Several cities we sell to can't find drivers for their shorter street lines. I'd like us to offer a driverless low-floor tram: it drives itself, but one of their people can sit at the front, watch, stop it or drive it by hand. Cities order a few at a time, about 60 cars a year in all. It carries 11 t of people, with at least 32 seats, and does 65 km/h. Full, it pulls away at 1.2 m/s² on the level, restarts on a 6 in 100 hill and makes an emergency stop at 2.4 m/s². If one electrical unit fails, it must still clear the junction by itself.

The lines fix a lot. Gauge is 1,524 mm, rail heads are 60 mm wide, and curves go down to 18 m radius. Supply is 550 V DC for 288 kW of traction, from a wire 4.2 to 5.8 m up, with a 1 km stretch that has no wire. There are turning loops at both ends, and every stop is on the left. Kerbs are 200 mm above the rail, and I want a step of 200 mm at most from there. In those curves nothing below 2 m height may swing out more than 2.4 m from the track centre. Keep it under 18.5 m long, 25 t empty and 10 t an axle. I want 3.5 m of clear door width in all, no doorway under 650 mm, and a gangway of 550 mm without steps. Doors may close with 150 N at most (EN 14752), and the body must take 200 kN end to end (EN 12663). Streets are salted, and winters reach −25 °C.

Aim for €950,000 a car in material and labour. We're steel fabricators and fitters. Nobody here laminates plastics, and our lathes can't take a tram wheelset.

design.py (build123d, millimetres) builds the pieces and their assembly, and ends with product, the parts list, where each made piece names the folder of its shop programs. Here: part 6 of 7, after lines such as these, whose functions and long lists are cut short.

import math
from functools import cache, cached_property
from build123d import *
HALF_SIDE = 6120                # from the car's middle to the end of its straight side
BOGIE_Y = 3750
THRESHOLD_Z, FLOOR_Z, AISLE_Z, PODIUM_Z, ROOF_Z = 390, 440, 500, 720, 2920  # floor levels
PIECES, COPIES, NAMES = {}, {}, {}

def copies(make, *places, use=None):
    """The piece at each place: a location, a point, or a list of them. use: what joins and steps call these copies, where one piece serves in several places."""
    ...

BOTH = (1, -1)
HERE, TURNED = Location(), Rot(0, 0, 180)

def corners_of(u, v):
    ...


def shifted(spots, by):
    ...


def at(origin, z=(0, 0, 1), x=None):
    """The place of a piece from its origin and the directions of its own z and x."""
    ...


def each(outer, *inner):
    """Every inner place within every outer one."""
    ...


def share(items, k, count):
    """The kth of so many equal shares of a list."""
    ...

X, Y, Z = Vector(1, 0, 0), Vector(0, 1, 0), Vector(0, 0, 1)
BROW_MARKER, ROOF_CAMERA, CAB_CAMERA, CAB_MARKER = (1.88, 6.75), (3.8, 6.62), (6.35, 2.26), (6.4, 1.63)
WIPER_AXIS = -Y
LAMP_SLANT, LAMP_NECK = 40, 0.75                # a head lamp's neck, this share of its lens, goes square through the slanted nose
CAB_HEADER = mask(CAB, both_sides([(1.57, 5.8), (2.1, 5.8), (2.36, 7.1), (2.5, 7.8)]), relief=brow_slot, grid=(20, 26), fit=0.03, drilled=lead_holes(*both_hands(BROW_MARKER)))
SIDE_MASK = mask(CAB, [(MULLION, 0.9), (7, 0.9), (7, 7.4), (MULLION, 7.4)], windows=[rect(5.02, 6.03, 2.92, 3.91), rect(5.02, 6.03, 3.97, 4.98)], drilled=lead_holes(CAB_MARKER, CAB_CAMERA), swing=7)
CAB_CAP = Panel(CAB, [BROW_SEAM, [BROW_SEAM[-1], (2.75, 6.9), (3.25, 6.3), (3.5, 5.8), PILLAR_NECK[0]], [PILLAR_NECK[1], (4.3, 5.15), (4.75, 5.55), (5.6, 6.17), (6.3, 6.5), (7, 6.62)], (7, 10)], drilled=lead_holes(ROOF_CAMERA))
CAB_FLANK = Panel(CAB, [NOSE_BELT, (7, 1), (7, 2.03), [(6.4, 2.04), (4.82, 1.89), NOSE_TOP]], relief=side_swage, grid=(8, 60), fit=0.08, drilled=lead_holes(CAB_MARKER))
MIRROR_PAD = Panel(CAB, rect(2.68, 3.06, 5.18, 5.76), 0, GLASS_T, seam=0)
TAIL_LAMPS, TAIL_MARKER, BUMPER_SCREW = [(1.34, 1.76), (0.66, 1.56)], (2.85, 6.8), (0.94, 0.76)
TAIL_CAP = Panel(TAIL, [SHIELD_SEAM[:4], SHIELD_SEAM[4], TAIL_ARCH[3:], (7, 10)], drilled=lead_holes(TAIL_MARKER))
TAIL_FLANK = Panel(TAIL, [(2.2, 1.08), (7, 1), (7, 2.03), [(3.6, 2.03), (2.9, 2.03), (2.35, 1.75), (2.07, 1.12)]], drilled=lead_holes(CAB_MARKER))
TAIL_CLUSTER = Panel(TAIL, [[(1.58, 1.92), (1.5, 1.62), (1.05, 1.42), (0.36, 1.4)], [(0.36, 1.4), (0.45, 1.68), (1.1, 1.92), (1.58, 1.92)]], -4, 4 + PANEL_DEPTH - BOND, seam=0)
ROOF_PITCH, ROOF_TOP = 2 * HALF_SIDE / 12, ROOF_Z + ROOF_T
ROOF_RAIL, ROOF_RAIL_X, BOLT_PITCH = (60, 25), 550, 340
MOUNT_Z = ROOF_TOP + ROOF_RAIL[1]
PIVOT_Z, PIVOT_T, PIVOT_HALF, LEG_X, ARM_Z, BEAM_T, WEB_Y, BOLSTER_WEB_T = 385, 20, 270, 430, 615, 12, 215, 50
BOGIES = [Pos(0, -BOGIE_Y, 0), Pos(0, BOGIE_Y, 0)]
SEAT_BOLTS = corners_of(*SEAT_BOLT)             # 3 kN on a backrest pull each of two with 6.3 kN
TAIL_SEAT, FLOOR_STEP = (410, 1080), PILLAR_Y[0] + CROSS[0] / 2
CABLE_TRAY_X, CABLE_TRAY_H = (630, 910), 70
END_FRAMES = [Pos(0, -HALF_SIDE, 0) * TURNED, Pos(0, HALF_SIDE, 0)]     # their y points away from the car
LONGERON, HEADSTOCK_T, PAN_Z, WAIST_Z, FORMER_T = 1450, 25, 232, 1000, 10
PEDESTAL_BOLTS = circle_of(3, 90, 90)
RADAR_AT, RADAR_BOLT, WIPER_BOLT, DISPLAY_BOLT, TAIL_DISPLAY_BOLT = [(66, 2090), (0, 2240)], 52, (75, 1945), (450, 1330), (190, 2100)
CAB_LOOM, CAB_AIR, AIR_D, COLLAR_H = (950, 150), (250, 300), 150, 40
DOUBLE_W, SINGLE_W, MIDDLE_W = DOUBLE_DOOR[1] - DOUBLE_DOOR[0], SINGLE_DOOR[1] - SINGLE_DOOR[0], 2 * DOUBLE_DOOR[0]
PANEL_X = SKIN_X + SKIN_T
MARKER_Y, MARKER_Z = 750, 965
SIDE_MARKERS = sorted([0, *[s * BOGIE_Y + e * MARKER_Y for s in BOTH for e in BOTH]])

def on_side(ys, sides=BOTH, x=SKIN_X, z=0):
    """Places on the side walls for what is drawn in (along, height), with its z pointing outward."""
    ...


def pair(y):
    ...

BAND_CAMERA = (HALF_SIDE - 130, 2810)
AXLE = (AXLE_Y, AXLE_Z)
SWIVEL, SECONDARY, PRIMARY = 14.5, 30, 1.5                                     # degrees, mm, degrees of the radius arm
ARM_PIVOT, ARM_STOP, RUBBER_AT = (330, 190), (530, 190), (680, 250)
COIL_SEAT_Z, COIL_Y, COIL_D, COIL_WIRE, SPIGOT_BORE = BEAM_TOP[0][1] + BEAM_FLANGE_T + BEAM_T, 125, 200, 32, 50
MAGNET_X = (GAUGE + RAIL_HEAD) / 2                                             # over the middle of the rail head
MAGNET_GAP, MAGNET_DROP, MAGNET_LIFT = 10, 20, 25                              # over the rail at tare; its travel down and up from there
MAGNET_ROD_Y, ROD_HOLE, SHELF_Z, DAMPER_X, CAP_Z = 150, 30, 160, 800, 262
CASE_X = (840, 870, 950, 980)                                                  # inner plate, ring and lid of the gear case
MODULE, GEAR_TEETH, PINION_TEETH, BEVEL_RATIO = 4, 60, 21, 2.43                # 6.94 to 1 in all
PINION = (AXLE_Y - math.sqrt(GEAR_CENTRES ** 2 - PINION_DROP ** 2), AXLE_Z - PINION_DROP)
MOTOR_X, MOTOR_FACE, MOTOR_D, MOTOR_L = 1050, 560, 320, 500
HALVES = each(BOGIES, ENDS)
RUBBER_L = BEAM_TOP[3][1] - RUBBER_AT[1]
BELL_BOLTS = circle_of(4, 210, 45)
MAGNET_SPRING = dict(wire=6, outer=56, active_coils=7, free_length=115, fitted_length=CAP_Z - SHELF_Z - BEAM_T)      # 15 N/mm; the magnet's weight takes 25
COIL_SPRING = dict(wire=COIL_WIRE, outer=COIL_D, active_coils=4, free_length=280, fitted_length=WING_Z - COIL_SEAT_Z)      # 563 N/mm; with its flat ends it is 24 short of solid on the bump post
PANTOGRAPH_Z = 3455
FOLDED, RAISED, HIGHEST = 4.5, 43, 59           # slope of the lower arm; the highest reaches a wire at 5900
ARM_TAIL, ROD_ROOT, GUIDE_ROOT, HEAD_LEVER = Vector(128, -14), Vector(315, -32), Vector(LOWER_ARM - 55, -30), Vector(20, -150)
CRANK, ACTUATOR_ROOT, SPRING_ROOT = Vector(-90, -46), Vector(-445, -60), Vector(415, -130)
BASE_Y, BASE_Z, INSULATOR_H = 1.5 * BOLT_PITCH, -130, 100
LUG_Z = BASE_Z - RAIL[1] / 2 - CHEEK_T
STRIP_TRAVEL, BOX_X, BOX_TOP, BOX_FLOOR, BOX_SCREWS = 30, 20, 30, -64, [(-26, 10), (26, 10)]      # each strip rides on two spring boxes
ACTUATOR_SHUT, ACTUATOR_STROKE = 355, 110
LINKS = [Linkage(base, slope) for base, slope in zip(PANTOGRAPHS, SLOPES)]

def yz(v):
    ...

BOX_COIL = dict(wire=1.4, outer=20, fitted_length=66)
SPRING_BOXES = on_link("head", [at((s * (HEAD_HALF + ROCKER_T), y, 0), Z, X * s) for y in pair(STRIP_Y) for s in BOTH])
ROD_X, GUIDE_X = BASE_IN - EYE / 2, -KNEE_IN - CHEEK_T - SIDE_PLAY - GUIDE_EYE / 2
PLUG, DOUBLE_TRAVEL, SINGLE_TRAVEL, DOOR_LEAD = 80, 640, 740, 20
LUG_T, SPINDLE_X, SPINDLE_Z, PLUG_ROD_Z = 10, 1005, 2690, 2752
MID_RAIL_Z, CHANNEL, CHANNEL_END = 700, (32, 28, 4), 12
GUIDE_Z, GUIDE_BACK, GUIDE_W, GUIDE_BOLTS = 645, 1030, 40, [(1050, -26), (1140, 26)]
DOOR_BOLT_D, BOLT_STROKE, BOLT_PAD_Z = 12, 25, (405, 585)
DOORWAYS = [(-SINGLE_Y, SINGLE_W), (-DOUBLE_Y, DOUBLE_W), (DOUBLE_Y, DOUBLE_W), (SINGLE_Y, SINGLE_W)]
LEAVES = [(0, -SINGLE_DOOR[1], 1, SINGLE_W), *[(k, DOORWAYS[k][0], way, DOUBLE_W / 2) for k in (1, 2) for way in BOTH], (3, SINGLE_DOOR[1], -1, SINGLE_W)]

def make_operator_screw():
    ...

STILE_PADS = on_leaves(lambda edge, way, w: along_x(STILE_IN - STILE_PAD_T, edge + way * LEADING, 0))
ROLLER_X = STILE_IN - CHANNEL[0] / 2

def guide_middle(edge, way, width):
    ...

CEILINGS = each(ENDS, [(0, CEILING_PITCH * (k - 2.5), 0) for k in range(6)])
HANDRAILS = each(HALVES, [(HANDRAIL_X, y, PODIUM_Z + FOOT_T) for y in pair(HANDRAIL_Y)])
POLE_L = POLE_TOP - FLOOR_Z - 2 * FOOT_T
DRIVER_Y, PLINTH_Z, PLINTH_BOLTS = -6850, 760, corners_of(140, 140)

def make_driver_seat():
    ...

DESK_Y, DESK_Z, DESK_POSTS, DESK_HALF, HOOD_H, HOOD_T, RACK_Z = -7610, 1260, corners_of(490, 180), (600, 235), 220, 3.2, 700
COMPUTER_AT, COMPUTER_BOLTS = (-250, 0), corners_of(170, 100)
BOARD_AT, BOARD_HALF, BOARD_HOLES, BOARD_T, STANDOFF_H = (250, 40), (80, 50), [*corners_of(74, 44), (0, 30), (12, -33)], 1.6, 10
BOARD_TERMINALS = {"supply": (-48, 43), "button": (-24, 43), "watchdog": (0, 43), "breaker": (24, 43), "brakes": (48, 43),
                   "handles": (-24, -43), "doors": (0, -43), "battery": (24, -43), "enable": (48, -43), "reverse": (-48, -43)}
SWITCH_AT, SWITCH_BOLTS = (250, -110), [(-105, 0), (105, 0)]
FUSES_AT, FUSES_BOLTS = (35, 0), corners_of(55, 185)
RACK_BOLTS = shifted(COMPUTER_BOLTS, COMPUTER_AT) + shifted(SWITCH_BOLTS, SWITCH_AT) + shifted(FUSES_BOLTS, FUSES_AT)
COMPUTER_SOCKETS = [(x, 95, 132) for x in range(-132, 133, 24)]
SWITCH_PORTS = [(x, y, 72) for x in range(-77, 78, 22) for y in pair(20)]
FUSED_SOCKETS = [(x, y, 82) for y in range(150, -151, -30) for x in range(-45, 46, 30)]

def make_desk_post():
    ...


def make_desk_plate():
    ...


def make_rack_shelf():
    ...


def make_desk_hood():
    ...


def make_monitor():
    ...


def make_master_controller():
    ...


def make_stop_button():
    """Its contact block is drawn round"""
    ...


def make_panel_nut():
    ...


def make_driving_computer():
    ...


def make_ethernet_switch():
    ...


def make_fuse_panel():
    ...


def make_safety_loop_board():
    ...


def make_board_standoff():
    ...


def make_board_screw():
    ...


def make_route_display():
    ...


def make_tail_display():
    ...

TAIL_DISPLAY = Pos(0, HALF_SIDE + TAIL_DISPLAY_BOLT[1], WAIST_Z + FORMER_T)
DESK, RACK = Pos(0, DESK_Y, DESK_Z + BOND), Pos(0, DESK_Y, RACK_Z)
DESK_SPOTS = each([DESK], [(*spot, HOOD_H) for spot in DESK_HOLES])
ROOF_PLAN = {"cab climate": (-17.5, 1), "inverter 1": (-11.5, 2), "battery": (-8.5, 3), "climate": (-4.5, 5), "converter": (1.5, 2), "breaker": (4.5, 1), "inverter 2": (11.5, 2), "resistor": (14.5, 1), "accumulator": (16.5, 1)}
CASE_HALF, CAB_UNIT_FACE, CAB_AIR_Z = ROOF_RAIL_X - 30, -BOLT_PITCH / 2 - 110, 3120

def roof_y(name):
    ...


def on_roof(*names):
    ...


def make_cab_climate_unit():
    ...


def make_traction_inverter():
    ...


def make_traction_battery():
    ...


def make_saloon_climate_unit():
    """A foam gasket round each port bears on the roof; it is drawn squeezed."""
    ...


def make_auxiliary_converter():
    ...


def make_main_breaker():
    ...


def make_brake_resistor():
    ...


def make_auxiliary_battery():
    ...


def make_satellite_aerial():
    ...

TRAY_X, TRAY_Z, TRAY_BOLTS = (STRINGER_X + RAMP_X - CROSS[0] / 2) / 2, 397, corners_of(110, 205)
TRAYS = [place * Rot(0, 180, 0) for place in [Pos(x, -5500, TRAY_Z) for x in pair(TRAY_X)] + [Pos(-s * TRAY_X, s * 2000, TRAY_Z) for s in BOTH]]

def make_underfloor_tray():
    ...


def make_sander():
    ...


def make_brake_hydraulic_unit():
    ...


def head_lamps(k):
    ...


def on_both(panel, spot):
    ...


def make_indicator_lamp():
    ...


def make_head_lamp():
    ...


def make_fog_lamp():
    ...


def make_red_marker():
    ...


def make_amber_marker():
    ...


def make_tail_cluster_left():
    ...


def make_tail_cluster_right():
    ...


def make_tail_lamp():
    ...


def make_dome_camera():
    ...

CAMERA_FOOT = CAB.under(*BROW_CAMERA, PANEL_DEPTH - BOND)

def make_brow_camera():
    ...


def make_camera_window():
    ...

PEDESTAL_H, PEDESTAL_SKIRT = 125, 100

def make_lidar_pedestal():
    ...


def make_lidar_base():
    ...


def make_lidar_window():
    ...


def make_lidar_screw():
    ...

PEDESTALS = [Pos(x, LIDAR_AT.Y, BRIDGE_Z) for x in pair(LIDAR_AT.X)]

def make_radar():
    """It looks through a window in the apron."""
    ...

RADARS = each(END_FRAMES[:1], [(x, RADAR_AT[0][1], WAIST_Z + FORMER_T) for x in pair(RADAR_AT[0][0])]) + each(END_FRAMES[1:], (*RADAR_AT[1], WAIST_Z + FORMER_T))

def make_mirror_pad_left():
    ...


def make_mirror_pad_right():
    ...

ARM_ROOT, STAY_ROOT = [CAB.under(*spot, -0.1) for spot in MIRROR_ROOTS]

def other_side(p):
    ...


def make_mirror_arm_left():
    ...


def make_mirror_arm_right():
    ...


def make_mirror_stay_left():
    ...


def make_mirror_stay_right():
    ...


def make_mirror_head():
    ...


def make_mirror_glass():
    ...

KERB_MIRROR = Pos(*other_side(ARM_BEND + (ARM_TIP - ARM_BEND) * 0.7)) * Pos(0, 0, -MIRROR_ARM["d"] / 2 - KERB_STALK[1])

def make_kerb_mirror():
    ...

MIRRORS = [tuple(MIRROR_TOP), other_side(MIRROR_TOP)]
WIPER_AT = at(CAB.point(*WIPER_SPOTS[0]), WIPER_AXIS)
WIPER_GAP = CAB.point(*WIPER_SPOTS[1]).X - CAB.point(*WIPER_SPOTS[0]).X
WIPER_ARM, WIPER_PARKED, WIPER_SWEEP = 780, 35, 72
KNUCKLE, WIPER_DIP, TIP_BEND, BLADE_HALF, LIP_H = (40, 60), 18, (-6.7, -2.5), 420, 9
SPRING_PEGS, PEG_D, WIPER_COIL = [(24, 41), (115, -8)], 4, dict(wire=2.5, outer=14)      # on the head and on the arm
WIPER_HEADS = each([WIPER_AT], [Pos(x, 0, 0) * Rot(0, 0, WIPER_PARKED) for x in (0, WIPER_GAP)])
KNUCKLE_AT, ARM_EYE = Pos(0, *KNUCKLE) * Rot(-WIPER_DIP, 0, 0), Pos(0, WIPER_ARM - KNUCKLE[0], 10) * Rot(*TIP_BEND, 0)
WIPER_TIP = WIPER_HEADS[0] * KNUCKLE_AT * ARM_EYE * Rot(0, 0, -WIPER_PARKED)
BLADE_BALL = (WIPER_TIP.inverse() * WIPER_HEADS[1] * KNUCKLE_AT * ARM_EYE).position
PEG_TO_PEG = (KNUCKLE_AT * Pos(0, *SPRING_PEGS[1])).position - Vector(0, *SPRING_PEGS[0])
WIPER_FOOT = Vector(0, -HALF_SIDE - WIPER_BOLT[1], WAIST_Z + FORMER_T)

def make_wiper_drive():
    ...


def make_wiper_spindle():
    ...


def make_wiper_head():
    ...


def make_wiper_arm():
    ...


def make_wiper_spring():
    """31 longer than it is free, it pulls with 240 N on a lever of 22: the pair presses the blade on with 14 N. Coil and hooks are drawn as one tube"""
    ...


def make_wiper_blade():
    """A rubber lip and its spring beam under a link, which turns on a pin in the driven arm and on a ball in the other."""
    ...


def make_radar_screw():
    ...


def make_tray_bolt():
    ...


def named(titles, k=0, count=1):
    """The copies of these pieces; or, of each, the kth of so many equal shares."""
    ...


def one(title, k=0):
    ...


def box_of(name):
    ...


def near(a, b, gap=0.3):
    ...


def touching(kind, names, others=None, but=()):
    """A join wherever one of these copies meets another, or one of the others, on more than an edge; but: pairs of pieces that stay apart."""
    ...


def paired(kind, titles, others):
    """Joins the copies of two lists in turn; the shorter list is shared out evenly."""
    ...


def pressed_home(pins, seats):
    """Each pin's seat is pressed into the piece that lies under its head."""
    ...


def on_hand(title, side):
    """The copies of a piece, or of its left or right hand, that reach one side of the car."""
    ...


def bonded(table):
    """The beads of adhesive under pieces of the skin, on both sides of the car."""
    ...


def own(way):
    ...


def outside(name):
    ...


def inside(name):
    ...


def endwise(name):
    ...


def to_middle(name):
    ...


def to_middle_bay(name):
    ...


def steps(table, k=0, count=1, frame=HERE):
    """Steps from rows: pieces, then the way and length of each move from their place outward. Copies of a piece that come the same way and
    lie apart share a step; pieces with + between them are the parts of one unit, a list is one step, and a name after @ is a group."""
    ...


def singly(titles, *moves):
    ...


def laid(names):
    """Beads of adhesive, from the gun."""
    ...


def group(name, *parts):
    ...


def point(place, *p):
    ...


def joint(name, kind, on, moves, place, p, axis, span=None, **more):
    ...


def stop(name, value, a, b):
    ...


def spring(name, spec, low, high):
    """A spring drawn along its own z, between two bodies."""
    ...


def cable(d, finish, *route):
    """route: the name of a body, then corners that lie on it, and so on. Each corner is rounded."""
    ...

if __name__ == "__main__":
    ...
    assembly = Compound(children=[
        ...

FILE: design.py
        *copies(make_driver_seat, (0, DRIVER_Y, PLINTH_Z)),  # Driver seat
        *copies(make_desk_post, [(x, DESK_Y + y, PAN_Z + FORMER_T) for x, y in DESK_POSTS]),  # Desk post
        *copies(make_desk_plate, (0, DESK_Y, DESK_Z - 4)),  # Desk plate
        *copies(make_rack_shelf, RACK * Pos(0, 0, -6)),  # Rack shelf
        *copies(make_desk_hood, DESK),  # Desk hood
        *copies(make_monitor, DESK_SPOTS[:3]),  # Monitor
        *copies(make_master_controller, DESK_SPOTS[3]),  # Master controller
        *copies(make_stop_button, DESK_SPOTS[4]),  # Stop button
        *copies(make_panel_nut, each(DESK_SPOTS, at((0, 0, -HOOD_T), -Z))),  # Panel nut
        *copies(make_driving_computer, RACK * Pos(*COMPUTER_AT)),  # Driving computer
        *copies(make_ethernet_switch, RACK * Pos(*SWITCH_AT)),  # Ethernet switch
        *copies(make_fuse_panel, RACK * Pos(*FUSES_AT)),  # Fuse panel
        *copies(make_radar_screw, each([RACK], [(*spot, 4) for spot in RACK_BOLTS]), use="Rack screw"),  # Radar screw
        *copies(make_safety_loop_board, RACK * Pos(*BOARD_AT, STANDOFF_H)),  # Safety loop board
        *copies(make_board_standoff, each([RACK], [(*spot, 0) for spot in shifted(BOARD_HOLES, BOARD_AT)])),  # Board standoff
        *copies(make_board_screw, each([RACK], [(*spot, STANDOFF_H + BOARD_T) for spot in shifted(BOARD_HOLES, BOARD_AT)])),  # Board screw
        *copies(make_route_display, END_FRAMES[0] * Pos(0, DISPLAY_BOLT[1], ROOF_Z) * TURNED),  # Route display
        *copies(make_tail_display, TAIL_DISPLAY),  # Tail display
        *copies(make_cab_climate_unit, on_roof("cab climate")),  # Cab climate unit
        *copies(make_traction_inverter, on_roof("inverter 1", "inverter 2")),  # Traction inverter
        *copies(make_traction_battery, on_roof("battery")),  # Traction battery
        *copies(make_saloon_climate_unit, on_roof("climate")),  # Saloon climate unit
        *copies(make_auxiliary_converter, on_roof("converter")),  # Auxiliary converter
        *copies(make_main_breaker, on_roof("breaker")),  # Main breaker
        *copies(make_brake_resistor, on_roof("resistor")),  # Brake resistor
        *copies(make_auxiliary_battery, on_roof("accumulator")),  # Auxiliary battery
        *copies(make_operator_screw, [(x, roof_y(name) + y, MOUNT_Z + 8) for name, (_, pitches) in ROOF_PLAN.items() for x, y in corners_of(ROOF_RAIL_X, BOLT_PITCH * pitches / 2)], use="Case bolt"),  # Operator screw
        *copies(make_satellite_aerial, (0, roof_y("battery"), MOUNT_Z + 400)),  # Satellite aerial
        *copies(make_underfloor_tray, each(TRAYS, (0, 0, -8))),  # Underfloor tray
        *copies(make_sander, TRAYS[:2]),  # Sander
        *copies(make_brake_hydraulic_unit, TRAYS[2:]),  # Brake hydraulic unit
        *copies(make_indicator_lamp, head_lamps(0)),  # Indicator lamp
        *copies(make_head_lamp, head_lamps(1)),  # Head lamp
        *copies(make_fog_lamp, head_lamps(2)),  # Fog lamp
        *copies(make_red_marker, on_both(CAB_HEADER, BROW_MARKER), on_both(TAIL_CAP, TAIL_MARKER)),  # Red marker
        *copies(make_amber_marker, on_side(SIDE_MARKERS, x=PANEL_X, z=MARKER_Z), on_both(CAB_FLANK, CAB_MARKER), on_both(TAIL_FLANK, CAB_MARKER)),  # Amber marker
        *copies(make_tail_cluster_left, TAIL_CLUSTER.left),  # Tail cluster left
        *copies(make_tail_cluster_right, TAIL_CLUSTER.right),  # Tail cluster right
        *copies(make_tail_lamp, *[on_both(TAIL_CLUSTER, spot) for spot in TAIL_LAMPS]),  # Tail lamp
        *copies(make_dome_camera, on_side(pair(BAND_CAMERA[0]), x=PANEL_X, z=BAND_CAMERA[1]), on_both(CAB_CAP, ROOF_CAMERA), on_both(SIDE_MASK, CAB_CAMERA)),  # Dome camera
        *copies(make_brow_camera, tuple(CAMERA_FOOT)),  # Brow camera
        *copies(make_camera_window, tuple(CAMERA_FOOT)),  # Camera window
        *copies(make_lidar_pedestal, PEDESTALS),  # Lidar pedestal
        *copies(make_lidar_base, each(PEDESTALS, (0, 0, PEDESTAL_H))),  # Lidar base
        *copies(make_lidar_window, each(PEDESTALS, (0, 0, PEDESTAL_H))),  # Lidar window
        *copies(make_lidar_screw, each(PEDESTALS, [at((*spot, -5), -Z) for spot in PEDESTAL_BOLTS])),  # Lidar screw
        *copies(make_radar, RADARS),  # Radar
        *copies(make_radar_screw, each(RADARS, [(x, 0, 4) for x in pair(RADAR_BOLT)])),  # Radar screw
        *copies(make_radar_screw, each([TAIL_DISPLAY], [(x, 0, 4) for x in pair(TAIL_DISPLAY_BOLT[0])]), use="Tail display screw"),  # Radar screw
        *copies(make_mirror_pad_left, MIRROR_PAD.left),  # Mirror pad left
        *copies(make_mirror_pad_right, MIRROR_PAD.right),  # Mirror pad right
        *copies(make_mirror_arm_left, tuple(ARM_ROOT)),  # Mirror arm left
        *copies(make_mirror_arm_right, other_side(ARM_ROOT)),  # Mirror arm right
        *copies(make_mirror_stay_left, tuple(STAY_ROOT)),  # Mirror stay left
        *copies(make_mirror_stay_right, other_side(STAY_ROOT)),  # Mirror stay right
        *copies(make_mirror_head, MIRRORS),  # Mirror head
        *copies(make_mirror_glass, MIRRORS),  # Mirror glass
        *copies(make_kerb_mirror, KERB_MIRROR),  # Kerb mirror
        *copies(make_wiper_drive, tuple(WIPER_FOOT)),  # Wiper drive
        *copies(make_wiper_spindle, each([WIPER_AT], HERE, (WIPER_GAP, 0, 0))),  # Wiper spindle
        *copies(make_wiper_head, WIPER_HEADS),  # Wiper head
        *copies(make_wiper_arm, each(WIPER_HEADS, KNUCKLE_AT)),  # Wiper arm
        *copies(make_wiper_spring, each(WIPER_HEADS, at((0, *SPRING_PEGS[0]), PEG_TO_PEG))),  # Wiper spring
        *copies(make_wiper_blade, WIPER_TIP),  # Wiper blade
        *copies(make_tray_bolt, each(TRAYS, [(*spot, 8) for spot in TRAY_BOLTS])),  # Tray bolt
        *copies(make_tray_bolt, [tuple(WIPER_FOOT + Vector(x, 0, 6)) for x in pair(WIPER_BOLT[0])], use="Wiper screw"),  # Tray bolt
        *copies(make_tray_bolt, each(END_FRAMES[:1], [(x, DISPLAY_BOLT[1], ROOF_TOP) for x in pair(DISPLAY_BOLT[0])]), use="Display bolt"),  # Tray bolt
    ])

    bodies, joins, joints, stops, loops, couples, springs, bends, drives, aside = {"car": []}, [], [], [], [], [], [], [], [], []
    OWN_Z, OWN_BACK = own(Z), own(-Z)

    # ------------------------------------------------------------ bogies
    BOGIE_FRAME = "Side beam sole, Side beam web, Transom, Beam diaphragm, Side beam flange, Coil seat, Bump post, Magnet shelf, Calliper bracket, Transom pad"
    BOLSTER = "Bolster sole, Bolster riser, Bolster side, Bolster top, Bolster wing, Wear pad"
    for b, end in enumerate(("front", "rear")):
        bogie, frame, bolster = BOGIES[b], f"{end} bogie frame", f"{end} bolster"
        low_spigots, top_spigots = [[name for h in (0, 2) for name in named("Coil spigot", 4 * b + h + up, 8)] for up in (0, 1)]
        outer_dowel, inner_dowel = named("Ring dowel", b, 2)
        bodies[bolster] = named(BOLSTER + ", Side buffer, Slewing ring outer, Outer ring screw, Damper rod, Damper head, Damper nut", b, 2) + top_spigots + [outer_dowel]
        bodies[frame] = named(BOGIE_FRAME + ", Arm pin, Drive pin, Arm circlip, Primary spring, Primary nut, Calliper, Calliper bolt, Damper tube, Damper foot, Secondary spring, Auxiliary spring, Magnet spring",
                              b, 2) + low_spigots
        joins += [[outer_dowel, one("Bolster top", b), "press"], [inner_dowel, one("Slewing ring inner", b), "press"]]
        joins += [[rubber, spigot, "press"] for rubber, spigot in zip(named("Auxiliary spring", b, 2), low_spigots)]
        bends += [[rubber, spigot] for rubber, spigot in zip(named("Auxiliary spring", b, 2), top_spigots)]
        joins += touching("weld", named(BOGIE_FRAME, b, 2) + low_spigots) + touching("weld", named(BOLSTER, b, 2) + top_spigots)
        joints += [joint(f"{end} swivel", "hinge", "car", bolster, bogie, (0, 0, PIVOT_Z), Z, (-SWIVEL, SWIVEL)),
                   joint(f"{end} secondary", "slide", bolster, frame, bogie, (0, 0, COIL_SEAT_Z), Z, (-SECONDARY, SECONDARY))]
        stops += [stop(f"{end} swivel", s * SWIVEL, one("Bolster wing", 2 * b), one("Bolster flange", 2 * b)) for s in BOTH]
        stops += [stop(f"{end} secondary", SECONDARY, one("Bump post", 2 * b), one("Bolster wing", 2 * b)), stop(f"{end} secondary", -SECONDARY, one("Damper tube", 2 * b), one("Damper rod", 2 * b))]
        springs += [spring(name, COIL_SPRING, frame, bolster) for name in named("Secondary spring", b, 2)]
        fitting = []
        for k in (2 * b, 2 * b + 1):
            half, n = HALVES[k], k + 1
            arms, axle, pinion, rotor, magnet = f"radius arms {n}", f"axle {n}", f"pinion {n}", f"rotor {n}", f"track brake {n}"
            bodies[arms] = named("Radius arm, Arm bush, Nose bush, Axle bearing cup, Axle box cover, Axle box bolt, Axle box nut, Gear case plate, Gear case ring, Gear case lid, Gear bearing outer, Pinion bearing outer, "
                                 "Shaft seal, Reducer case, Motor stator, Motor end winding, Earth contact, Lid dowel, Oil plug, Breather, Lid bolt, Reducer screw, Contact screw, Bell bolt, Motor bolt", k, 4)
            bodies[axle] = named("Axle, Wheel centre, Wheel cushion, Tyre, Axle bearing cone, Axle gear, Gear bearing inner, Brake disc", k, 4)
            bodies[pinion], bodies[rotor] = named("Pinion, Reducer output, Pinion bearing inner", k, 4), named("Motor rotor, Coupling, Reducer input", k, 4)
            bodies[magnet] = named("Track magnet, Magnet cap, Magnet nut", k, 4)
            joints += [joint(f"primary {n}", "hinge", frame, arms, half, (0, *ARM_PIVOT), X, (-PRIMARY, PRIMARY)),
                       joint(axle, "hinge", arms, axle, HERE, point(half, 0, *AXLE), X),
                       joint(pinion, "hinge", arms, pinion, HERE, point(half, CASE_X[1], *PINION), X),
                       joint(rotor, "hinge", arms, rotor, half, (MOTOR_X, MOTOR_FACE, PINION[1]), Y),
                       joint(magnet, "slide", frame, magnet, half, (MAGNET_X, 0, SHELF_Z), Z, (-MAGNET_DROP, MAGNET_LIFT))]
            stops += [stop(magnet, MAGNET_LIFT, one("Track magnet", k), one("Magnet shelf", k)), stop(magnet, -MAGNET_DROP, one("Magnet cap", 2 * k), one("Magnet shelf", k))]
            couples += [{"follows": pinion, "drive": axle, "ratio": -GEAR_TEETH / PINION_TEETH, "between": [one("Pinion", k), one("Axle gear", k)]},
                        {"follows": rotor, "drive": pinion, "ratio": BEVEL_RATIO * (-1) ** k, "between": [one("Reducer input", k), one("Reducer output", k)], "unit": True}]
            springs += [spring(name, {"fitted_length": RUBBER_L}, arms, frame) for name in named("Primary spring", k, 4)] + [spring(name, MAGNET_SPRING, frame, magnet) for name in named("Magnet spring", k, 4)]
            # 360 N m rated and 600 peak, through 6.94 to 1 at 96 %: 52 kN in all start a full car at 1.4 m/s2
            drives.append({"joint": axle, "by": [one("Motor stator", k), one("Motor rotor", k)], "rated": 2400, "peak": 4000, "speed": 3840, "brake": True})
            for m in (2 * k, 2 * k + 1):
                aside += group(f"axle box {m + 1}", steps([("Radius arm", Z, 300), ("Axle bearing cone + Axle bearing cup", OWN_Z, 100), ("Arm bush, Axle box cover", OWN_Z, 50),
                                                           ("Axle box bolt", OWN_Z, 120), ("Axle box nut", OWN_Z, 25)], m, 8))
            inner, outer = [[one(title, 2 * k + m) for title in ("Gear bearing inner", "Gear bearing outer")] for m in (0, 1)]
            aside += group(f"axle gear {n}", steps([("Axle gear", Z, 300), (inner, -X, 40), (outer, X, 40)], k, 4, half))
            aside += group(f"reducer {n}", steps([("Gear case lid", Z, 400), ([one("Shaft seal", 2 * k + 1)], X, 20), ("Reducer case + Reducer output + Reducer input", X, 140), ("Pinion", -X, 110),
                                                  (f"@axle gear {n}", -X, 140), ("Pinion bearing inner + Pinion bearing outer", -X, 40)], k, 4, half))
            aside += group(f"gear case {n}", steps([("Gear case plate", Z, 400), ("Gear case ring, Lid dowel, Nose bush", X, 60)], k, 4, half))
            aside += group(f"drive {n}", steps([(f"@gear case {n}", Z, 400), ([one("Shaft seal", 2 * k)], -X, 20),
                                                (f"@reducer {n}", X, 140), ("Lid bolt, Reducer screw, Oil plug, Breather", OWN_Z, 70), ("Coupling", -Y, 100),
                                                (named("Motor stator, Motor rotor, Motor end winding", k, 4), -Y, 200), ("Motor bolt", OWN_Z, 50),
                                                *[([bolt], Y, 40, Z * math.copysign(1, z), 200) for bolt, (_, z) in zip(named("Bell bolt", k, 4), BELL_BOLTS)]], k, 4, half))
            aside += group(f"wheelset {n}", steps([("Axle", Z, 200), (f"@axle box {2 * k + 1}", X, 400), (f"@axle box {2 * k + 2}", -X, 400), ("Wheel centre + Wheel cushion + Tyre", OWN_Z, 300),
                                                   ("Brake disc", -X, 150), (f"@drive {n}", X, 150), ("Earth contact", X, 20), ("Contact screw", OWN_Z, 30)], k, 4, half))
            fitting += steps([(f"@wheelset {n}", Y, 800), ("Arm pin", OWN_Z, 150), ("Drive pin", OWN_Z, 310), ("Arm circlip", OWN_BACK, 15), ("Calliper", Z, 300), ("Calliper bolt", OWN_Z, 90)], k, 4, half)
            for m in (2 * k, 2 * k + 1):
                aside += group(f"magnet spring {m + 1}", steps([("Magnet spring", Z, 100), ("Magnet cap", Z, 80)], m, 8))
                fitting = steps([(f"@magnet spring {m + 1}", X, 100)], frame=half) + fitting
        aside += group(bolster, steps([("Bolster sole, Bolster riser, Bolster side, Bolster top, Bolster wing", Z, 400), ("Wear pad, Side buffer", OWN_Z, 30), (top_spigots, -Z, 30),
                                       ([outer_dowel], Z, 60), ("Slewing ring outer + Slewing ring inner", Z, 300), ("Outer ring screw", Z, 60), ([inner_dowel], Z, 60)], b, 2))
        aside += group(f"{end} bogie", steps([("Side beam sole, Side beam web, Transom, Beam diaphragm, Side beam flange, Coil seat, Bump post", Z, 350), (low_spigots, Z, 30), ("Magnet shelf, Calliper bracket", outside, 300),
                                              ("Transom pad", OWN_Z, 30), ("Primary spring", -Z, 400), ("Primary nut", Z, 40)], b, 2), fitting,
                       steps([("Track magnet", -Z, 300), ("Magnet nut", Z, 30), ("Damper tube + Damper rod + Damper foot + Damper head", Z, 500),
                              ("Auxiliary spring, Secondary spring", Z, 300), (f"@{bolster}", Z, 500), ("Damper nut", Z, 30)], b, 2))
    joins += touching("weld", named("Gear case plate, Gear case ring")) + paired("glue", "Side buffer", "Bolster riser")
    for part, seat in (("Wheel centre", "Axle"), ("Axle bearing cone", "Axle"), ("Axle gear", "Axle"), ("Brake disc", "Axle"), ("Arm bush", "Radius arm"), ("Nose bush", "Gear case plate"),
                       ("Gear bearing inner", "Axle gear"), ("Pinion", "Reducer output"), ("Pinion bearing inner", "Reducer output"),
                       ("Lid dowel", "Gear case ring"), ("Coupling", "Motor rotor"), ("Coupling", "Reducer input")):
        joins += paired("press", part, seat)
    joins += [[clip, pin, "snap"] for k in range(4) for clip, pin in zip(named("Arm circlip", k, 4), named("Arm pin, Drive pin", k, 4))]
    joins += pressed_home(named("Arm pin, Drive pin"), named("Side beam web"))
    joins += [[one(part, 2 * k + m), one(seat, k), kind] for part, kind in (("Gear bearing outer", "glue"), ("Shaft seal", "press"))
              for m, seat in enumerate(("Gear case plate", "Gear case lid")) for k in range(4)] + paired("glue", "Pinion bearing outer", "Gear case plate")

    # ------------------------------------------------------------ pantographs
    PAN_BASE, PAN_LOWER, PAN_UPPER = "Base tube, Base cheek, Base lug", "Lower arm, Foot web, Knee web, Foot cheek, Knee cheek", "Upper arm, Knuckle, Apex block, Head brace, Head eye"
    PAN_HEAD = "Head shaft, Head lever, Head rocker, Horn"
    for k, (link, end) in enumerate(zip(LINKS, ("rear", "front"))):
        lower, upper, head, rod, guide, housing, ram = [f"{end} {part}" for part in ("lower arm", "upper arm", "collector head", "coupling rod", "guide rod", "actuator", "actuator rod")]
        bushes, main_pins, eye_pins, clips, nuts = [named(titles, k, 2) for titles in ("Collar bush", "Main pin", "Eye pin", "Pivot circlip", "Tension nut")]
        lift_springs_here, pins = named(("Lift spring", "Stretched lift spring")[k]), named("Main pin, Knee pin, Crank pin, Tail pin, Eye pin", k, 2)
        clipped = lambda *these: [name for pin in these for name in (pin, clips[pins.index(pin)])]
        bodies[lower] = named(PAN_LOWER, k, 2) + bushes[:2] + clipped(one("Knee pin", k), one("Crank pin", k), eye_pins[0])
        bodies[upper] = named(PAN_UPPER + ", Head bush", k, 2) + bushes[2:] + clipped(one("Tail pin", k))
        bodies[head] = named(PAN_HEAD + ", Spring box, Spring box coil, Spring box screw", k, 2) + clipped(eye_pins[1])
        rod_parts, liners = named("Coupling rod, Rod eye", k, 2), named("Rod eye bush", k, 2)
        bodies[rod], bodies[guide] = rod_parts + liners + named("Eye sleeve", k, 2), named("Guide rod, Guide eye", k, 2)
        bodies[housing], bodies[ram] = [one("Actuator housing", k)], [one("Actuator rod", k)]
        joins += [weld for names in (named(PAN_BASE, k, 2), named(PAN_LOWER, k, 2), named(PAN_UPPER, k, 2), named(PAN_HEAD, k, 2), rod_parts + named("Eye sleeve", k, 2), bodies[guide]) for weld in touching("weld", names)]
        joins += [[bush, seat, "press"] for bush, seat in zip(bushes + named("Head bush", k, 2), named("Foot cheek", k, 2) + [one("Knuckle", k)] * 2 + named("Head eye", k, 2))]
        joins += [[clip, pin, "snap"] for clip, pin in zip(clips, pins)]
        joins += pressed_home([pin for pin in pins if pin != main_pins[3]], named("Base cheek, Foot cheek, Knee cheek, Knuckle, Head lever", k, 2))      # the springs' pin lies in slots
        pin_at = lambda v: (0, *yz(v))
        joints += [joint(f"{end} pantograph", "hinge", "car", lower, link.base, (0, 0, 0), X, (FOLDED - link.slope, HIGHEST - link.slope)),
                   joint(f"{end} knee", "hinge", lower, upper, link.base, pin_at(link.knee), X),
                   joint(f"{end} head", "hinge", upper, head, link.base, pin_at(link.top), X),
                   joint(rod, "hinge", "car", rod, link.base, (ROD_X, *yz(ROD_ROOT)), X),
                   joint(guide, "hinge", lower, guide, link.base, (GUIDE_X, *yz(link.guide_root)), X),
                   joint(housing, "hinge", "car", housing, link.base, pin_at(ACTUATOR_ROOT), X),
                   joint(ram, "slide", housing, ram, link.actuator, (0, 300, 0), Y, (-link.stroke, ACTUATOR_STROKE - link.stroke))]
        loops += [{"between": pair_of, "at": point(link.base, x, *yz(v)), "axis": [1, 0, 0]} for pair_of, x, v in (([rod, upper], ROD_X, link.tail), ([guide, head], GUIDE_X, link.lever), ([ram, lower], 0, link.crank))]
        for m in (2 * k, 2 * k + 1):
            strip_body = f"collector strip {m + 1}"
            bodies[strip_body] = named("Collector strip, Strip bolt, Spring box plunger", m, 4)
            joints.append(joint(strip_body, "slide", head, strip_body, SPRING_BOXES[2 * m], (BOX_X, 0, BOX_TOP), Z, (-STRIP_TRAVEL, 0)))
            stops += [stop(strip_body, value, one("Spring box plunger", 2 * m), one("Spring box", 2 * m)) for value in (-STRIP_TRAVEL, 0)]
            springs += [spring(name, BOX_COIL, head, strip_body) for name in named("Spring box coil", m, 4)]
        springs += [spring(name, {"fitted_length": link.spring_length}, "car", lower) for name in lift_springs_here]
        # 8000 N on a lever of 51 when folded, and of 98 when raised; the springs carry the arms' weight, which leaves it 190 N m
        drives.append({"joint": f"{end} pantograph", "by": [one("Actuator housing", k), one("Actuator rod", k)], "rated": 400, "peak": 600, "speed": 9, "brake": True})
        crank_clip = clipped(one("Crank pin", k))[1]
        aside += group(lower, steps([("Lower arm", Z, 100), ("Foot web", -Y, 30), ("Knee web", Y, 30), ("Foot cheek, Knee cheek", outside, 30), *[([bush], OWN_Z, 30) for bush in bushes[:2]], (eye_pins[:1], OWN_Z, 50, -Z, 100),
                                     ("Actuator housing + Actuator rod", -Z, 200), (lift_springs_here, -Z, 200), ("Crank pin", OWN_Z, 200), ([crank_clip], OWN_BACK, 10)], k, 2, link.lower))
        aside += group(upper, steps([("Upper arm", Z, 100), ("Knuckle", X, 100), ("Apex block", X, 100), ("Head brace", Z, 100), ("Head eye, Head bush", outside, 50)], k, 2, link.upper),
                       steps([("Head lever", Z, 200), ("Head shaft", X, 1150), ("Head rocker", OWN_Z, 30), ("Horn", OWN_Z, 30), *[([bush], OWN_Z, 30) for bush in bushes[2:]],
                              ("Spring box + Spring box plunger + Spring box coil", own(X), 60), ("Spring box screw", OWN_Z, 20), ("Collector strip", Z, 200), ("Strip bolt", OWN_Z, 30)], k, 2, link.head))
        for body, frame in ((rod, link.rod), (guide, link.guide)):
            aside += group(body, steps([([name], OWN_BACK if name in liners else Z, 50) for name in bodies[body]], frame=frame))
        aside += group(f"{end} tensioner", steps([("Tension bolt", Z, 50), (nuts[:1], Y, 140)], k, 2, link.base))
        aside += group(f"{end} pantograph", steps([("Base tube", Z, 100), ("Base cheek", Z, 200), ("Base lug", -Z, 30), (f"@{end} tensioner", -Y, 130), (nuts[1:], Y, 70), (f"@{lower}", Z, 400),
                                                   *[([main_pins[m]], OWN_Z, 250) for m in (0, 1, 3)], (f"@{upper}", Z, 400), ("Knee pin", OWN_Z, 130),
                                                   (f"@{rod}", Y, 420, X, 300), (main_pins[2:3], OWN_Z, 250), (f"@{guide}", -X, 200), ("Tail pin", OWN_Z, 160), (eye_pins[1:], OWN_Z, 110),
                                                   *[([clip], OWN_BACK, 10) for clip in clips if clip != crank_clip]], k, 2, link.base))
    joins += paired("press", "Rod eye bush", "Rod eye") + paired("weld", "Post cap", "Insulator post") + touching("weld", named("Insulator post"), named("Roof rail"))

    # ------------------------------------------------------------ doors
    operators, hanging, by_window = [], [], (-X, 300, Z, 1000, -X, 2600)

    for d, (y, width) in enumerate(DOORWAYS):
        size, plug, spindle = "Double" if width == DOUBLE_W else "Single", f"door {d + 1} plug", f"door {d + 1} spindle"
        travel, unit = DOUBLE_TRAVEL if width == DOUBLE_W else SINGLE_TRAVEL, lambda part: one(f"{size} {part}", d // 2)
        leaves = [(m, way) for m, (doorway, _, way, _) in enumerate(LEAVES) if doorway == d]
        of_size = [m for m, leaf in enumerate(LEAVES) if DOORWAYS[leaf[0]][1] == width]
        bodies[plug], bodies[spindle] = [unit("operator carriage"), unit("door motor")], [unit("door spindle")]
        unbolted = {f"leaf {m + 1} bolt": BOLT_STROKE for m, _ in leaves}
        joints += [joint(plug, "slide", "car", plug, HERE, (SPINDLE_X, y, PLUG_ROD_Z), X, (0, PLUG), after=unbolted), joint(spindle, "hinge", plug, spindle, HERE, (SPINDLE_X, y, SPINDLE_Z), Y)]
        drives += [{"joint": plug, "by": [unit("operator frame"), unit("operator carriage")], "rated": 500, "peak": 1000, "speed": 100, "brake": True},
                   {"joint": f"leaf {leaves[0][0] + 1}", "by": [unit("door motor"), unit("door spindle")], "rated": 300, "peak": 500, "speed": 400}]
        carriers = [one(f"{size} door carrier", of_size.index(m)) for m, _ in leaves]
        operators += steps([([unit("operator frame"), *bodies[plug], *bodies[spindle], *carriers], -Z, 300, endwise, -400, -X, SPINDLE_X, Y, 16000), ("Operator screw", -Z, 700, X, 800)], d, 4)
        for (m, way), carrier in zip(leaves, carriers):
            leaf, stiles = f"leaf {m + 1}", named("Door stile", m, 6)
            rails_here, glass, bead, seals, channel = [named(f"{size} leaf {part}", of_size.index(m), len(of_size)) for part in ("rail", "pane", "bead", "seal", "channel")]
            guide, slider, bolt = f"{leaf} guide", one("Guide slider", m), f"{leaf} bolt"
            bodies[leaf] = [carrier] + stiles + rails_here + glass + bead + seals + channel + named(
                "Stile pad, Bolt pad, Foot bolt housing, Foot bolt screw, Door hanger, Hanger screw, Stile screw, Door seal, Sensitive edge, Door button", m, 6)
            bodies[guide], bodies[bolt] = [slider], [one("Foot bolt", m)]
            joins += touching("weld", rails_here + named("Stile pad, Bolt pad", m, 6), stiles) + touching("weld", channel, rails_here) + touching("glue", bead, stiles + rails_here + glass)
            joins += touching("glue", glass, named("Door button", m, 6)) + touching("glue", named("Door seal, Sensitive edge", m, 6), stiles) + touching("glue", seals, rails_here)
            joints.append(joint(guide, "slide", "car", guide, HERE, (GUIDE_BACK + PLUG, guide_middle(*LEAVES[m][1:]), GUIDE_Z), X, (0, PLUG), after=unbolted))
            stops += [stop(guide, value, slider, one("Guide housing", m)) for value in (0, PLUG)]
            loops.append({"between": [leaf, guide], "type": "slot", "at": [ROLLER_X, guide_middle(*LEAVES[m][1:]), MID_RAIL_Z - 18], "axis": [0, 0, 1], "along": [0, 1, 0]})
            joints.append(joint(leaf, "slide", plug, leaf, HERE, (SPINDLE_X, LEAVES[m][1], SPINDLE_Z), Y * way, (0, travel), after={**unbolted, plug: PLUG}))
            joints.append(joint(bolt, "slide", leaf, bolt, STILE_PADS[m], (0, BOLT_PAD_Z[0] + 20, -18), Y, (0, BOLT_STROKE)))
            drives.append({"joint": bolt, "by": [one("Foot bolt housing", m), one("Foot bolt", m)], "rated": 20, "peak": 40, "speed": 250})
            if carrier == carriers[0]:
                couples.append({"follows": spindle, "drive": leaf, "ratio": -way * 360 / DOOR_LEAD, "between": [unit("door spindle"), carrier], "unit": True})
            else:                   # the spindle's other half is left-handed
                couples.append({"follows": leaf, "drive": spindle, "ratio": way * DOOR_LEAD / 360, "between": [carrier, unit("door spindle")], "unit": True})
            aside += group(leaf, steps([(stiles, X, 50), (rails_here, X, 50), ("Stile pad, Bolt pad", -X, 30), (channel, -X, 50), ("Door seal, Sensitive edge", X, 50), (seals, X, 50)], m, 6),
                           laid(bead), steps([(glass, X, 30), ("Door button", X, 20)], m, 6))
            operators += steps([("Door hanger", -Z, 200), ("Hanger screw", OWN_Z, 50)], m, 6)
            hanging += steps([(f"@{leaf}", X, 100), ("Stile screw", OWN_Z, 50), ("Guide housing + Guide slider", -Z, 50, Y, -way * 80, *by_window), ("Guide screw", OWN_Z, 60, *by_window),
                              ("Foot bolt housing + Foot bolt", Z, 30, -X, 50, Y, way * 200, *by_window[2:]), ("Foot bolt screw", -X, 60, Y, way * 200, *by_window[2:])], m, 6)

    # ------------------------------------------------------------ wiper
    bodies["wiper blade"] = named("Wiper blade")
    for k, (name, span, lift) in enumerate((("wiper", (0, WIPER_SWEEP), (0, 3)), ("wiper rod", None, None))):
        head, arm = f"{name} head", f"{name} arm"
        bodies[head], bodies[arm] = named("Wiper spindle, Wiper head, Wiper spring", k, 2), [one("Wiper arm", k)]
        joints += [joint(name, "hinge", "car", head, WIPER_HEADS[k], (0, 0, 0), -Z, span), joint(f"{name} knuckle", "hinge", head, arm, WIPER_HEADS[k], (0, *KNUCKLE), X, lift)]
        springs.append(spring(one("Wiper spring", k), {"fitted_length": PEG_TO_PEG.length}, head, arm))
    joins += paired("press", "Wiper head", "Wiper spindle")
    joints.append(joint("wiper blade", "hinge", "wiper arm", "wiper blade", WIPER_TIP, (0, 0, 0), Z))
    loops.append({"between": ["wiper rod arm", "wiper blade"], "type": "ball", "at": point(WIPER_TIP, *BLADE_BALL)})
    stops.append(stop("wiper knuckle", 0, "Wiper blade-1", "Windscreen-1"))
    drives.append({"joint": "wiper", "by": ["Wiper drive-1", "Wiper spindle-1"], "rated": 20, "peak": 60, "speed": 110})

    # ------------------------------------------------------------ the body: a frame of MAG-welded steel, with a bonded skin
    BEARERS = "Long ledger, Short ledger, Floor bearer, Seat bearer, Tail seat bearer"
    frame_steps = [
        ("Centre sill, End sill, Cross member, Middle stringer, Long stringer, Short stringer, Longeron, Buffer beam", Z, 250), (BEARERS + ", Floor plate, Pole pad", Z, 150), ("Headstock", endwise, 50), ("Cab pan, Tail pan", outside, 100),
        ("Underfloor tray, Lifeguard, Sand pipe", -Z, 200), ("Tail bumper bracket, Wide door ramp, Narrow door ramp, Door pillar", Z, 150), ("Arch beam, Guide lug", outside, 250),
        ("Housing end, Housing wall, Aisle end plate, Aisle plate, Podium plate", Z, 350), ("Bolster web, Bolster flange, Pivot plate", -Z, 400),
        ("Window pillar, Middle rail, Window rail, Double bay rail, Single bay rail, Pane post, Panel post, Handle plate", outside, 100), ("Bogie bay plate, Middle bay plate, Wide bay plate, Narrow bay plate", inside, 20, Z, 2800),
        ("Riser pipe, Cab partition, Cab screen, Cant rail, Roof bow", Z, 150), ("Partition post", -Y, 50), ("Operator lug, Ceiling rail", -Z, 50),
        ("Roof sheet, Pierced roof sheet, Ported roof sheet, Roof rail, Cable tray, Fairing bracket", Z, 50), ("Air curb", Z, 150), ("Low post, Desk post, Desk plate", Z, 100), ("Rack shelf", Y, 500),
        ("Cab waist plate, Tail waist plate, Bond post, Cab post, Tail post, Cab roof, Tail roof, Loom collar, Air collar, Mask cleat, Sensor bridge", Z, 100), ("Nose cover bracket", -Y, 200)]
    FRAME = named(", ".join(row[0] for row in frame_steps))
    WALLS = named("Centre sill, End sill, Door pillar, Arch beam, Window pillar, Middle rail, Window rail, Double bay rail, Single bay rail, Pane post, Panel post, Cant rail")
    WALL_BEAD = named("Wall bead")
    SIDE_SKIN = ("Bogie bay panel, Bogie skirt, Middle panel, Middle skirt, Wide blind panel, Narrow blind panel, Wide valance, Narrow valance, Pillar cover, Low pillar cover, "
                 "Band panel, End band panel, Gutter, Side pane, Middle pane, Narrow pane")
    FLOORS = "Middle floor, Vestibule floor, End vestibule floor, Cab floor, Tail floor"
    joins += touching("weld", FRAME, but=({"Housing end", "Aisle plate"}, {"End sill", "Cab pan"}, {"End sill", "Tail pan"}, {"Long ledger", "Door pillar"}, {"Short ledger", "Door pillar"}))
    joins += touching("glue", WALL_BEAD, WALLS) + touching("glue", named(SIDE_SKIN + ", Vented pane"), WALL_BEAD)
    joins += paired("glue", "End frame bead", "Cab pan, Tail pan, Cab waist plate, Tail waist plate, Bond post, Mask cleat") + touching("glue", named("Light curtain"), named("Door pillar"))
    joins += touching("glue", named(FLOORS), named("Cross member, Middle stringer, Long stringer, Short stringer, Longeron, Buffer beam, " + BEARERS))
    joins += touching("glue", named("Saloon light, Air duct"), named("Ceiling panel, Intake ceiling panel"))
    joins += touching("glue", named("Amber marker, Dome camera, Key flap, Radio aerial"), named("Bogie bay panel, Middle panel, End band panel, Roof fairing, Side mask left, Side mask right"))
    joins += touching("weld", named("Grab rail pad"), named("Grab rail"))
    # each pole or rail with its plates and their screws
    UPRIGHTS, feet, heads, head_screws, on_podiums = named("Handrail, Saloon pole"), named("Handrail foot"), named("Handrail head"), named("Handrail head screw"), len(HANDRAILS)
    for k, (pole, foot, top) in enumerate(zip(UPRIGHTS, feet, heads[:on_podiums] + feet[len(UPRIGHTS):])):
        joins += [[foot, pole, "weld"], [top, pole, "weld"]]
        aside += group(f"handrail {k + 1}", steps([([name], Z, 50) for name in (foot, pole, top)]))
    for k, rail in enumerate(named("Grab rail")):
        ends, pads = share(heads[on_podiums:], k, len(CEILINGS)), [pad for pad in named("Grab rail pad") if near(pad, rail)]
        hangers = named("Grab hanger", k, len(CEILINGS))
        joins += [[hanger, other, "weld"] for hanger, head in zip(hangers, ends) for other in (rail, head)]
        aside += group(f"grab rail {k + 1}", steps([([rail], Z, 50), *[([hanger], Y, POLE_L) for hanger in sorted(hangers, key=lambda name: box_of(name)[0][1])], (ends, Z, 50), *[([pad], -Z, 50) for pad in pads]]))
    for part, under in (("Wheel arch", "Bogie skirt"), ("Vent frame", "Vented pane"), ("Vent pane", "Vent frame"), ("Desk hood", "Desk plate"), ("Satellite aerial", "Traction battery"), ("Brow camera", "Brow"),
                        ("Driver plinth", "Cab floor"), ("Mirror glass", "Mirror head"), ("Air elbow", "Air collar"), ("Air elbow", "Cab climate unit")):
        joins += paired("glue", part, under)
    joins += paired("clamp", "Mirror head", "Mirror arm left, Mirror arm right") + paired("clamp", "Kerb mirror", "Mirror arm right")
    joins += [[f"Mirror {a} {hand}-1", f"Mirror {b} {hand}-1", "weld"] for hand in ("left", "right") for a, b in (("arm", "pad"), ("stay", "pad"), ("stay", "arm"))]
    MASKS = dict.fromkeys(("Cab apron", "Corner mask", "Side mask", "Tail apron", "Tail mask", "Tail sill mask", "Tail head mask"), "End frame bead")
    PANELS = {"Cab cap": "Corner mask, Side mask", "Brow": "Corner mask", "Cab pillar": "Corner mask", "Nose cheek": "Cab apron, Corner mask", "Nose corner": "End frame bead, Corner mask",
              "Nose hatch": "Cab apron", "Cab flank": "Corner mask, Side mask", "Cab skirt": "End frame bead, Corner mask, Side mask",
              "Tail cap": "Tail mask, Tail head mask", "Tail crown": "Tail mask", "Tail visor": "Tail mask", "Tail pillar": "Tail mask, Tail apron", "Tail lamp panel": "Tail apron, Tail mask",
              "Tail skirt": "End frame bead, Tail sill mask", "Tail flank": "Tail sill mask, Tail mask"}
    HEADERS = {"Cab header": "Brow, Glazing bead", "Tail header": "Tail crown, Tail visor, Glazing bead"}
    GLAZING = {"Glazing bead": "Cab apron, Corner mask, Side mask, Tail apron, Tail mask, Tail sill mask, Tail head mask"}
    PANES = dict.fromkeys(("Windscreen", "Corner pane", "Cab side pane", "Tail window", "Tail side pane"), "Glazing bead")
    TRIM = {"Brow blade": "Cab header", "Centre light strip": "Cab apron", "Side light strip": "Nose cheek", "Tail cluster": "Tail lamp panel", "Nose radome": "Cab apron", "Tail radome": "Tail apron"}
    LAMPS = {"Indicator lamp": "Nose corner", "Head lamp": "Nose corner", "Fog lamp": "Nose corner", "Tail lamp": "Tail cluster", "Mirror pad": "Corner mask",
             "Red marker": "Cab header, Tail cap", "Amber marker": "Cab flank, Tail flank", "Dome camera": "Cab cap"}
    joins += [join for table in (MASKS, PANELS, HEADERS, GLAZING, PANES, TRIM, LAMPS) for join in bonded(table)]

    def both_hands_of(table):
        return [name for title in table for name in dict.fromkeys(on_hand(title, 1) + on_hand(title, -1))]

    def skin(table):
        return steps([([name], WIPER_AXIS if name in ("Cab apron-1", "Nose hatch-1") else OWN_Z, 80) for name in both_hands_of(table)])

    for hand in ("left", "right"):
        aside += group(f"{hand} mirror arm", steps([(f"Mirror pad {hand}", Z, 200), (f"Mirror arm {hand}", outside, 100), (f"Mirror stay {hand}", outside, 100)]))
    for k in range(4):
        aside += group(f"vent {k + 1}", steps([("Vented pane, Vent frame", outside, 50), ("Vent pane", inside, 50)], k, 4))
    aside += group("desk", steps([("Desk hood", Z, 250), ("Monitor, Master controller, Stop button", Z, 60), ("Panel nut", -Z, 50)]))
    ROOF_CASES = "Cab climate unit, Traction inverter, Traction battery, Saloon climate unit, Auxiliary converter, Main breaker, Brake resistor, Auxiliary battery"
    to_knees = lambda name: -Y * (355 + SEAT_BOLTS[(int(name.rpartition("-")[2]) - 1) % 4][1])
    order = aside + steps([
        *frame_steps, ("Insulator post, Post cap", Z, 50),
        ("@front bogie", -Z, 700), ("@rear bogie", -Z, 700), ("Inner ring screw, Pivot hatch, Hatch screw", Z, 150), (["Coupler-1"], -Y, 1000), (["Coupler-2"], Y, 20, Z, 376, Y, 1130), ("Coupler bolt", OWN_Z, 60),
        ("Sander, Brake hydraulic unit, Tray bolt, Gong, Gong bolt", -Z, 250), ("Radar, Radar screw", Z, 30), (named("Wiper drive, Wiper spindle"), Z, 100), *singly("Wiper screw", Z, 20), ("Route display", -Z, 100), ("Display bolt", Z, 30),
        *singly("Vestibule floor, End vestibule floor", Z, 900, to_middle, 1, to_middle_bay, 1, X, 2600), *singly("Middle floor", Z, 900, endwise, -FLOOR_STEP / 2, X, 2600), ("Cab floor, Tail floor", Z, 30, endwise, 25, X, 2600),
        ("Seat spacer", Z, 900, X, 2600),
        *[([seat, *named("Seat cushion", k, len(COPIES["Seat shell"]))], Z, 1200 - box_of(seat)[0][2], outside, 1500) for k, seat in enumerate(named("Seat shell"))],
        ("Driving computer, Ethernet switch, Fuse panel, Rack screw, Board standoff, Safety loop board, Board screw", Z, 130, Y, 700, X, 2000), ("@desk", Z, 100),
        ("Driver plinth", Z, 30, X, 2000), ("Driver seat", Z, 300, X, 2000), ("Driver seat bolt", Z, 45, outside, 1500), *singly("Driver seat nut", -Z, 30),
        ("Seat bolt, Floor seat bolt", Z, 50, to_knees, 1, Z, 900, outside, 1200), ("Tail display, Tail display screw", Z, 30)])
    off_podium = lambda name: (lambda y: Y * math.copysign(1, y - math.copysign(BOGIE_Y, y)))(box_of(name)[0][1])
    foot_screws = named("Handrail screw")
    order += operators + steps([
        ("Ceiling cove", -Z, 100, inside, 870, Y, 16000),
        *[(f"@handrail {k + 1}", off_podium(pole), 200, -Z, 270, X, 2600) for k, pole in enumerate(UPRIGHTS[:on_podiums])],
        *[([screw], Z, 20, off_podium, 200, X, 2600) for screw in foot_screws[:2 * on_podiums]],
        *[([screw], -Z, 20, inside, 60, off_podium, 200, -Z, 400, X, 2600) for screw in head_screws[:2 * on_podiums]],
        *[(f"@grab rail {k + 1}", -Z, 400, inside(rail), 480, Y, 16000) for k, rail in enumerate(named("Grab rail"))],
        *[([screw], -Z, 20, inside, 60, -Z, 600, inside, 575, Y, 16000) for screw in head_screws[2 * on_podiums:]],
        *[(f"@handrail {k + 1}", endwise(pole), 500, X, 2600) for k, pole in enumerate(UPRIGHTS) if k >= on_podiums],
        *[([screw], OWN_Z, 30, inside, 60, endwise, 500, X, 2600) for screw in foot_screws[2 * on_podiums:]],
        ("Ceiling panel, Intake ceiling panel, Ceiling screw, Saloon light", -Z, 100), ("Air duct", -Z, 200), ("Emergency handle, Handle screw", -X, 200, Z, 250, endwise, -200, -X, 2600), ("Light curtain", X, 100)])
    order += hanging + laid(WALL_BEAD) + steps([
        (SIDE_SKIN, outside, 50), ("Wheel arch, Key flap", outside, 50), *[(f"@vent {k + 1}", outside(one("Vent pane", k)), 50) for k in range(4)], ("Air elbow", Z, 60),
        (ROOF_CASES, Z, 500), ("Case bolt, Satellite aerial, Insulator", Z, 50), ("@rear pantograph", Z, 300), ("@front pantograph", Z, 300), ("Insulator bolt", Z, 50),
        ("Roof fairing", outside, 300), ("Fairing screw", OWN_Z, 20), ("Radio aerial", X, 300)])
    order += laid(named("End frame bead")) + skin(MASKS) + skin(HEADERS) + skin(PANELS) + skin(["Nose cover", "Tail bumper"]) + steps([("Cover screw", OWN_Z, 20)])
    order += laid(named("Glazing bead")) + skin(PANES) + skin(TRIM)
    order += steps([(named("Wiper head, Wiper arm, Wiper spring, Wiper blade"), WIPER_AXIS, 100), ("Indicator lamp, Head lamp, Fog lamp", own(Z.rotate(Axis.Y, LAMP_SLANT)), 150), ("Tail lamp, Red marker, Amber marker, Dome camera", OWN_Z, 30),
                    ("Brow camera + Camera window", Z, 100), ("Lidar pedestal", Z, 150), ("Lidar base + Lidar window", Z, 50), ("Lidar screw", OWN_Z, 150, Y, 650, Z, 800),
                    ("@left mirror arm", Vector(1, -1, 0), 100), ("@right mirror arm", Vector(-1, -1, 0), 100), ("Mirror head + Mirror glass", -Z, 100), ("Kerb mirror", -Z, 60)])

    # ------------------------------------------------------------ electrics
    # 550 V DC, 700 A rated, 1000 A peak (185 mm2): either pantograph > main breaker > inverters, converter, the traction battery's two-way DC/DC converter and, from the inverters,
    #   the brake resistor. That converter limits the battery's current to 300 A at any line voltage. Each inverter feeds two motors (135 A rated, 250 A peak; 3 x 50 mm2) and reads
    #   their speed pickups and thermistors. Converter and battery return to the inverters' minus bars, and these by the axles' earth contacts and the wheels' shunts to the rails.
    #   The body, and with it every case, has an earth strap of its own to each bogie.
    # 400 V three-phase, 50 A, from the converter: both air conditioners.
    # 24 V DC, 300 A from the converter, buffered by the fused battery: track brakes (4 x 40 A), brake hydraulic units (12 A; the callipers are spring-applied), sanders (8 A),
    #   pantograph actuators (12 A), all switched in the 24 V case, and the cab's feed (120 A) to the fuse panel. There each load has a fuse, a relay and a socket of its own:
    #   door motors and plug actuators (8 A), wiper (6 A), heated windscreen (30 A), gong, lamps, rear clusters, mirrors, displays, computer, Ethernet switch and safety loop board.
    #   Each side's markers are one chain. Buttons, sensitive edges and foot bolts, each on a two-core lead, and the light curtains plug into their door's operator.
    # The computer commands the fuse panel and the roof cases over CAN. Lidars, radars and cameras hang on the Ethernet switch, which powers them.
    # Safety loop, 24 V 1 A: stop button, the four emergency handles and the computer's watchdog > safety loop board > holding coil of the main breaker, the traction battery's
    #   contactors, and the brake contactor in the 24 V case, which on dropping lets the callipers apply and switches the track brakes on. So line and battery are both cut off.
    # Door loop: the closed-and-locked contacts of all four operators, in series behind the safety loop > a third relay > the enable input of both inverters.
    # Reverse: the contact in the vigilance handle > safety loop board > the reverse input of both inverters, in the same leads as the enable. The computer can't close it.
    POWER, SUPPLY, SIGNAL, HOSE, EARTH = "#e06a10 rubber", "black rubber", "#5a5e63 rubber", "black rubber", "#4c9a2a rubber"
    cables, lanes = [], {1: 0, -1: 0}

    def lead(d, finish, *route):
        cables.append(cable(d, finish, "car", *route))

    def gland(case, side, along=0, z=3130):
        return Vector(side * CASE_HALF, roof_y(case) + along, z)

    def by_tray(a, b):
        """From a down into the next free lane of the tray on its side, along it, and up to b."""
        side = 1 if a.X > 0 else -1
        lane = lanes[side] = lanes[side] + 1
        x, z = side * (CABLE_TRAY_X[0] + 25 + 26 * (lane % 10)), ROOF_TOP + 16 + 26 * (lane // 10)
        return a, (x, a.Y, a.Z), (x, a.Y, z), (x, b.Y, z), (x, b.Y, b.Z), b

    def to_rack(side, top, end):
        """Down the back of the cab, along its floor and over the rack to a socket."""
        n = lanes["cab", side] = lanes.get(("cab", side), -1) + 1
        dx, dy = 11 * (n % 6 - 2.5), 11 * (n // 6 - 2.5)
        x, y, low, high = side * CAB_LOOM[0] + dx, dy - HALF_SIDE - CAB_LOOM[1], FLOOR_Z + 40 + dy, RACK_Z + 185 + dy
        return (x, y, top), (x, y, low), (side * 640 + dx, DESK_Y + 245, low), (side * 640 + dx, DESK_Y + 245, high), (end.X, DESK_Y + 245, high), (end.X, end.Y, high), end

    on_rack = lambda unit, x, y, z: Vector(unit[0] + x, DESK_Y + unit[1] + y, RACK_Z + z)
    ports, sockets, fused = [iter([on_rack(unit, *spot) for spot in spots]) for unit, spots in ((SWITCH_AT, SWITCH_PORTS), (COMPUTER_AT, COMPUTER_SOCKETS), (FUSES_AT, FUSED_SOCKETS))]
    terminals = {name: on_rack(BOARD_AT, *spot, STANDOFF_H + BOARD_T + 10) for name, spot in BOARD_TERMINALS.items()}
    over_rack = lambda start, end, z=RACK_Z + 260: (start, (start.X, start.Y, z), (end.X, end.Y, z), end)
    from_roof = lambda start, end: (lambda down: (*by_tray(start, Vector(down[0]))[:-1], *down))(to_rack(1 if start.X > 0 else -1, ROOF_TOP + 130, end))

    for link, along in zip(LINKS, (80, -80)):
        lead(24, POWER, *by_tray(Vector(ROOF_RAIL_X + 35, link.base.position.Y - math.copysign(BASE_Y, link.base.position.Y), PANTOGRAPH_Z + LUG_Z + 5), gland("breaker", 1, along)))
    for k, case in enumerate(("inverter 1", "inverter 2", "converter", "battery")):
        lead(20, POWER, *by_tray(gland("breaker", -1, 70 * k - 105), gland(case, -1, 200)))
    for case, minus in (("battery", "inverter 1"), ("converter", "inverter 2")):
        lead(20, POWER, *by_tray(gland(case, -1, -200), gland(minus, -1, 260)))
    case_end = lambda case, way: (0, roof_y(case) + way * (BOLT_PITCH * ROOF_PLAN[case][1] / 2 + 110), 3130)
    neighbours = ("inverter 1", "battery", "climate", "converter", "breaker")
    for a, b in zip(neighbours, neighbours[1:]):
        lead(7, SIGNAL, case_end(a, 1), case_end(b, -1))
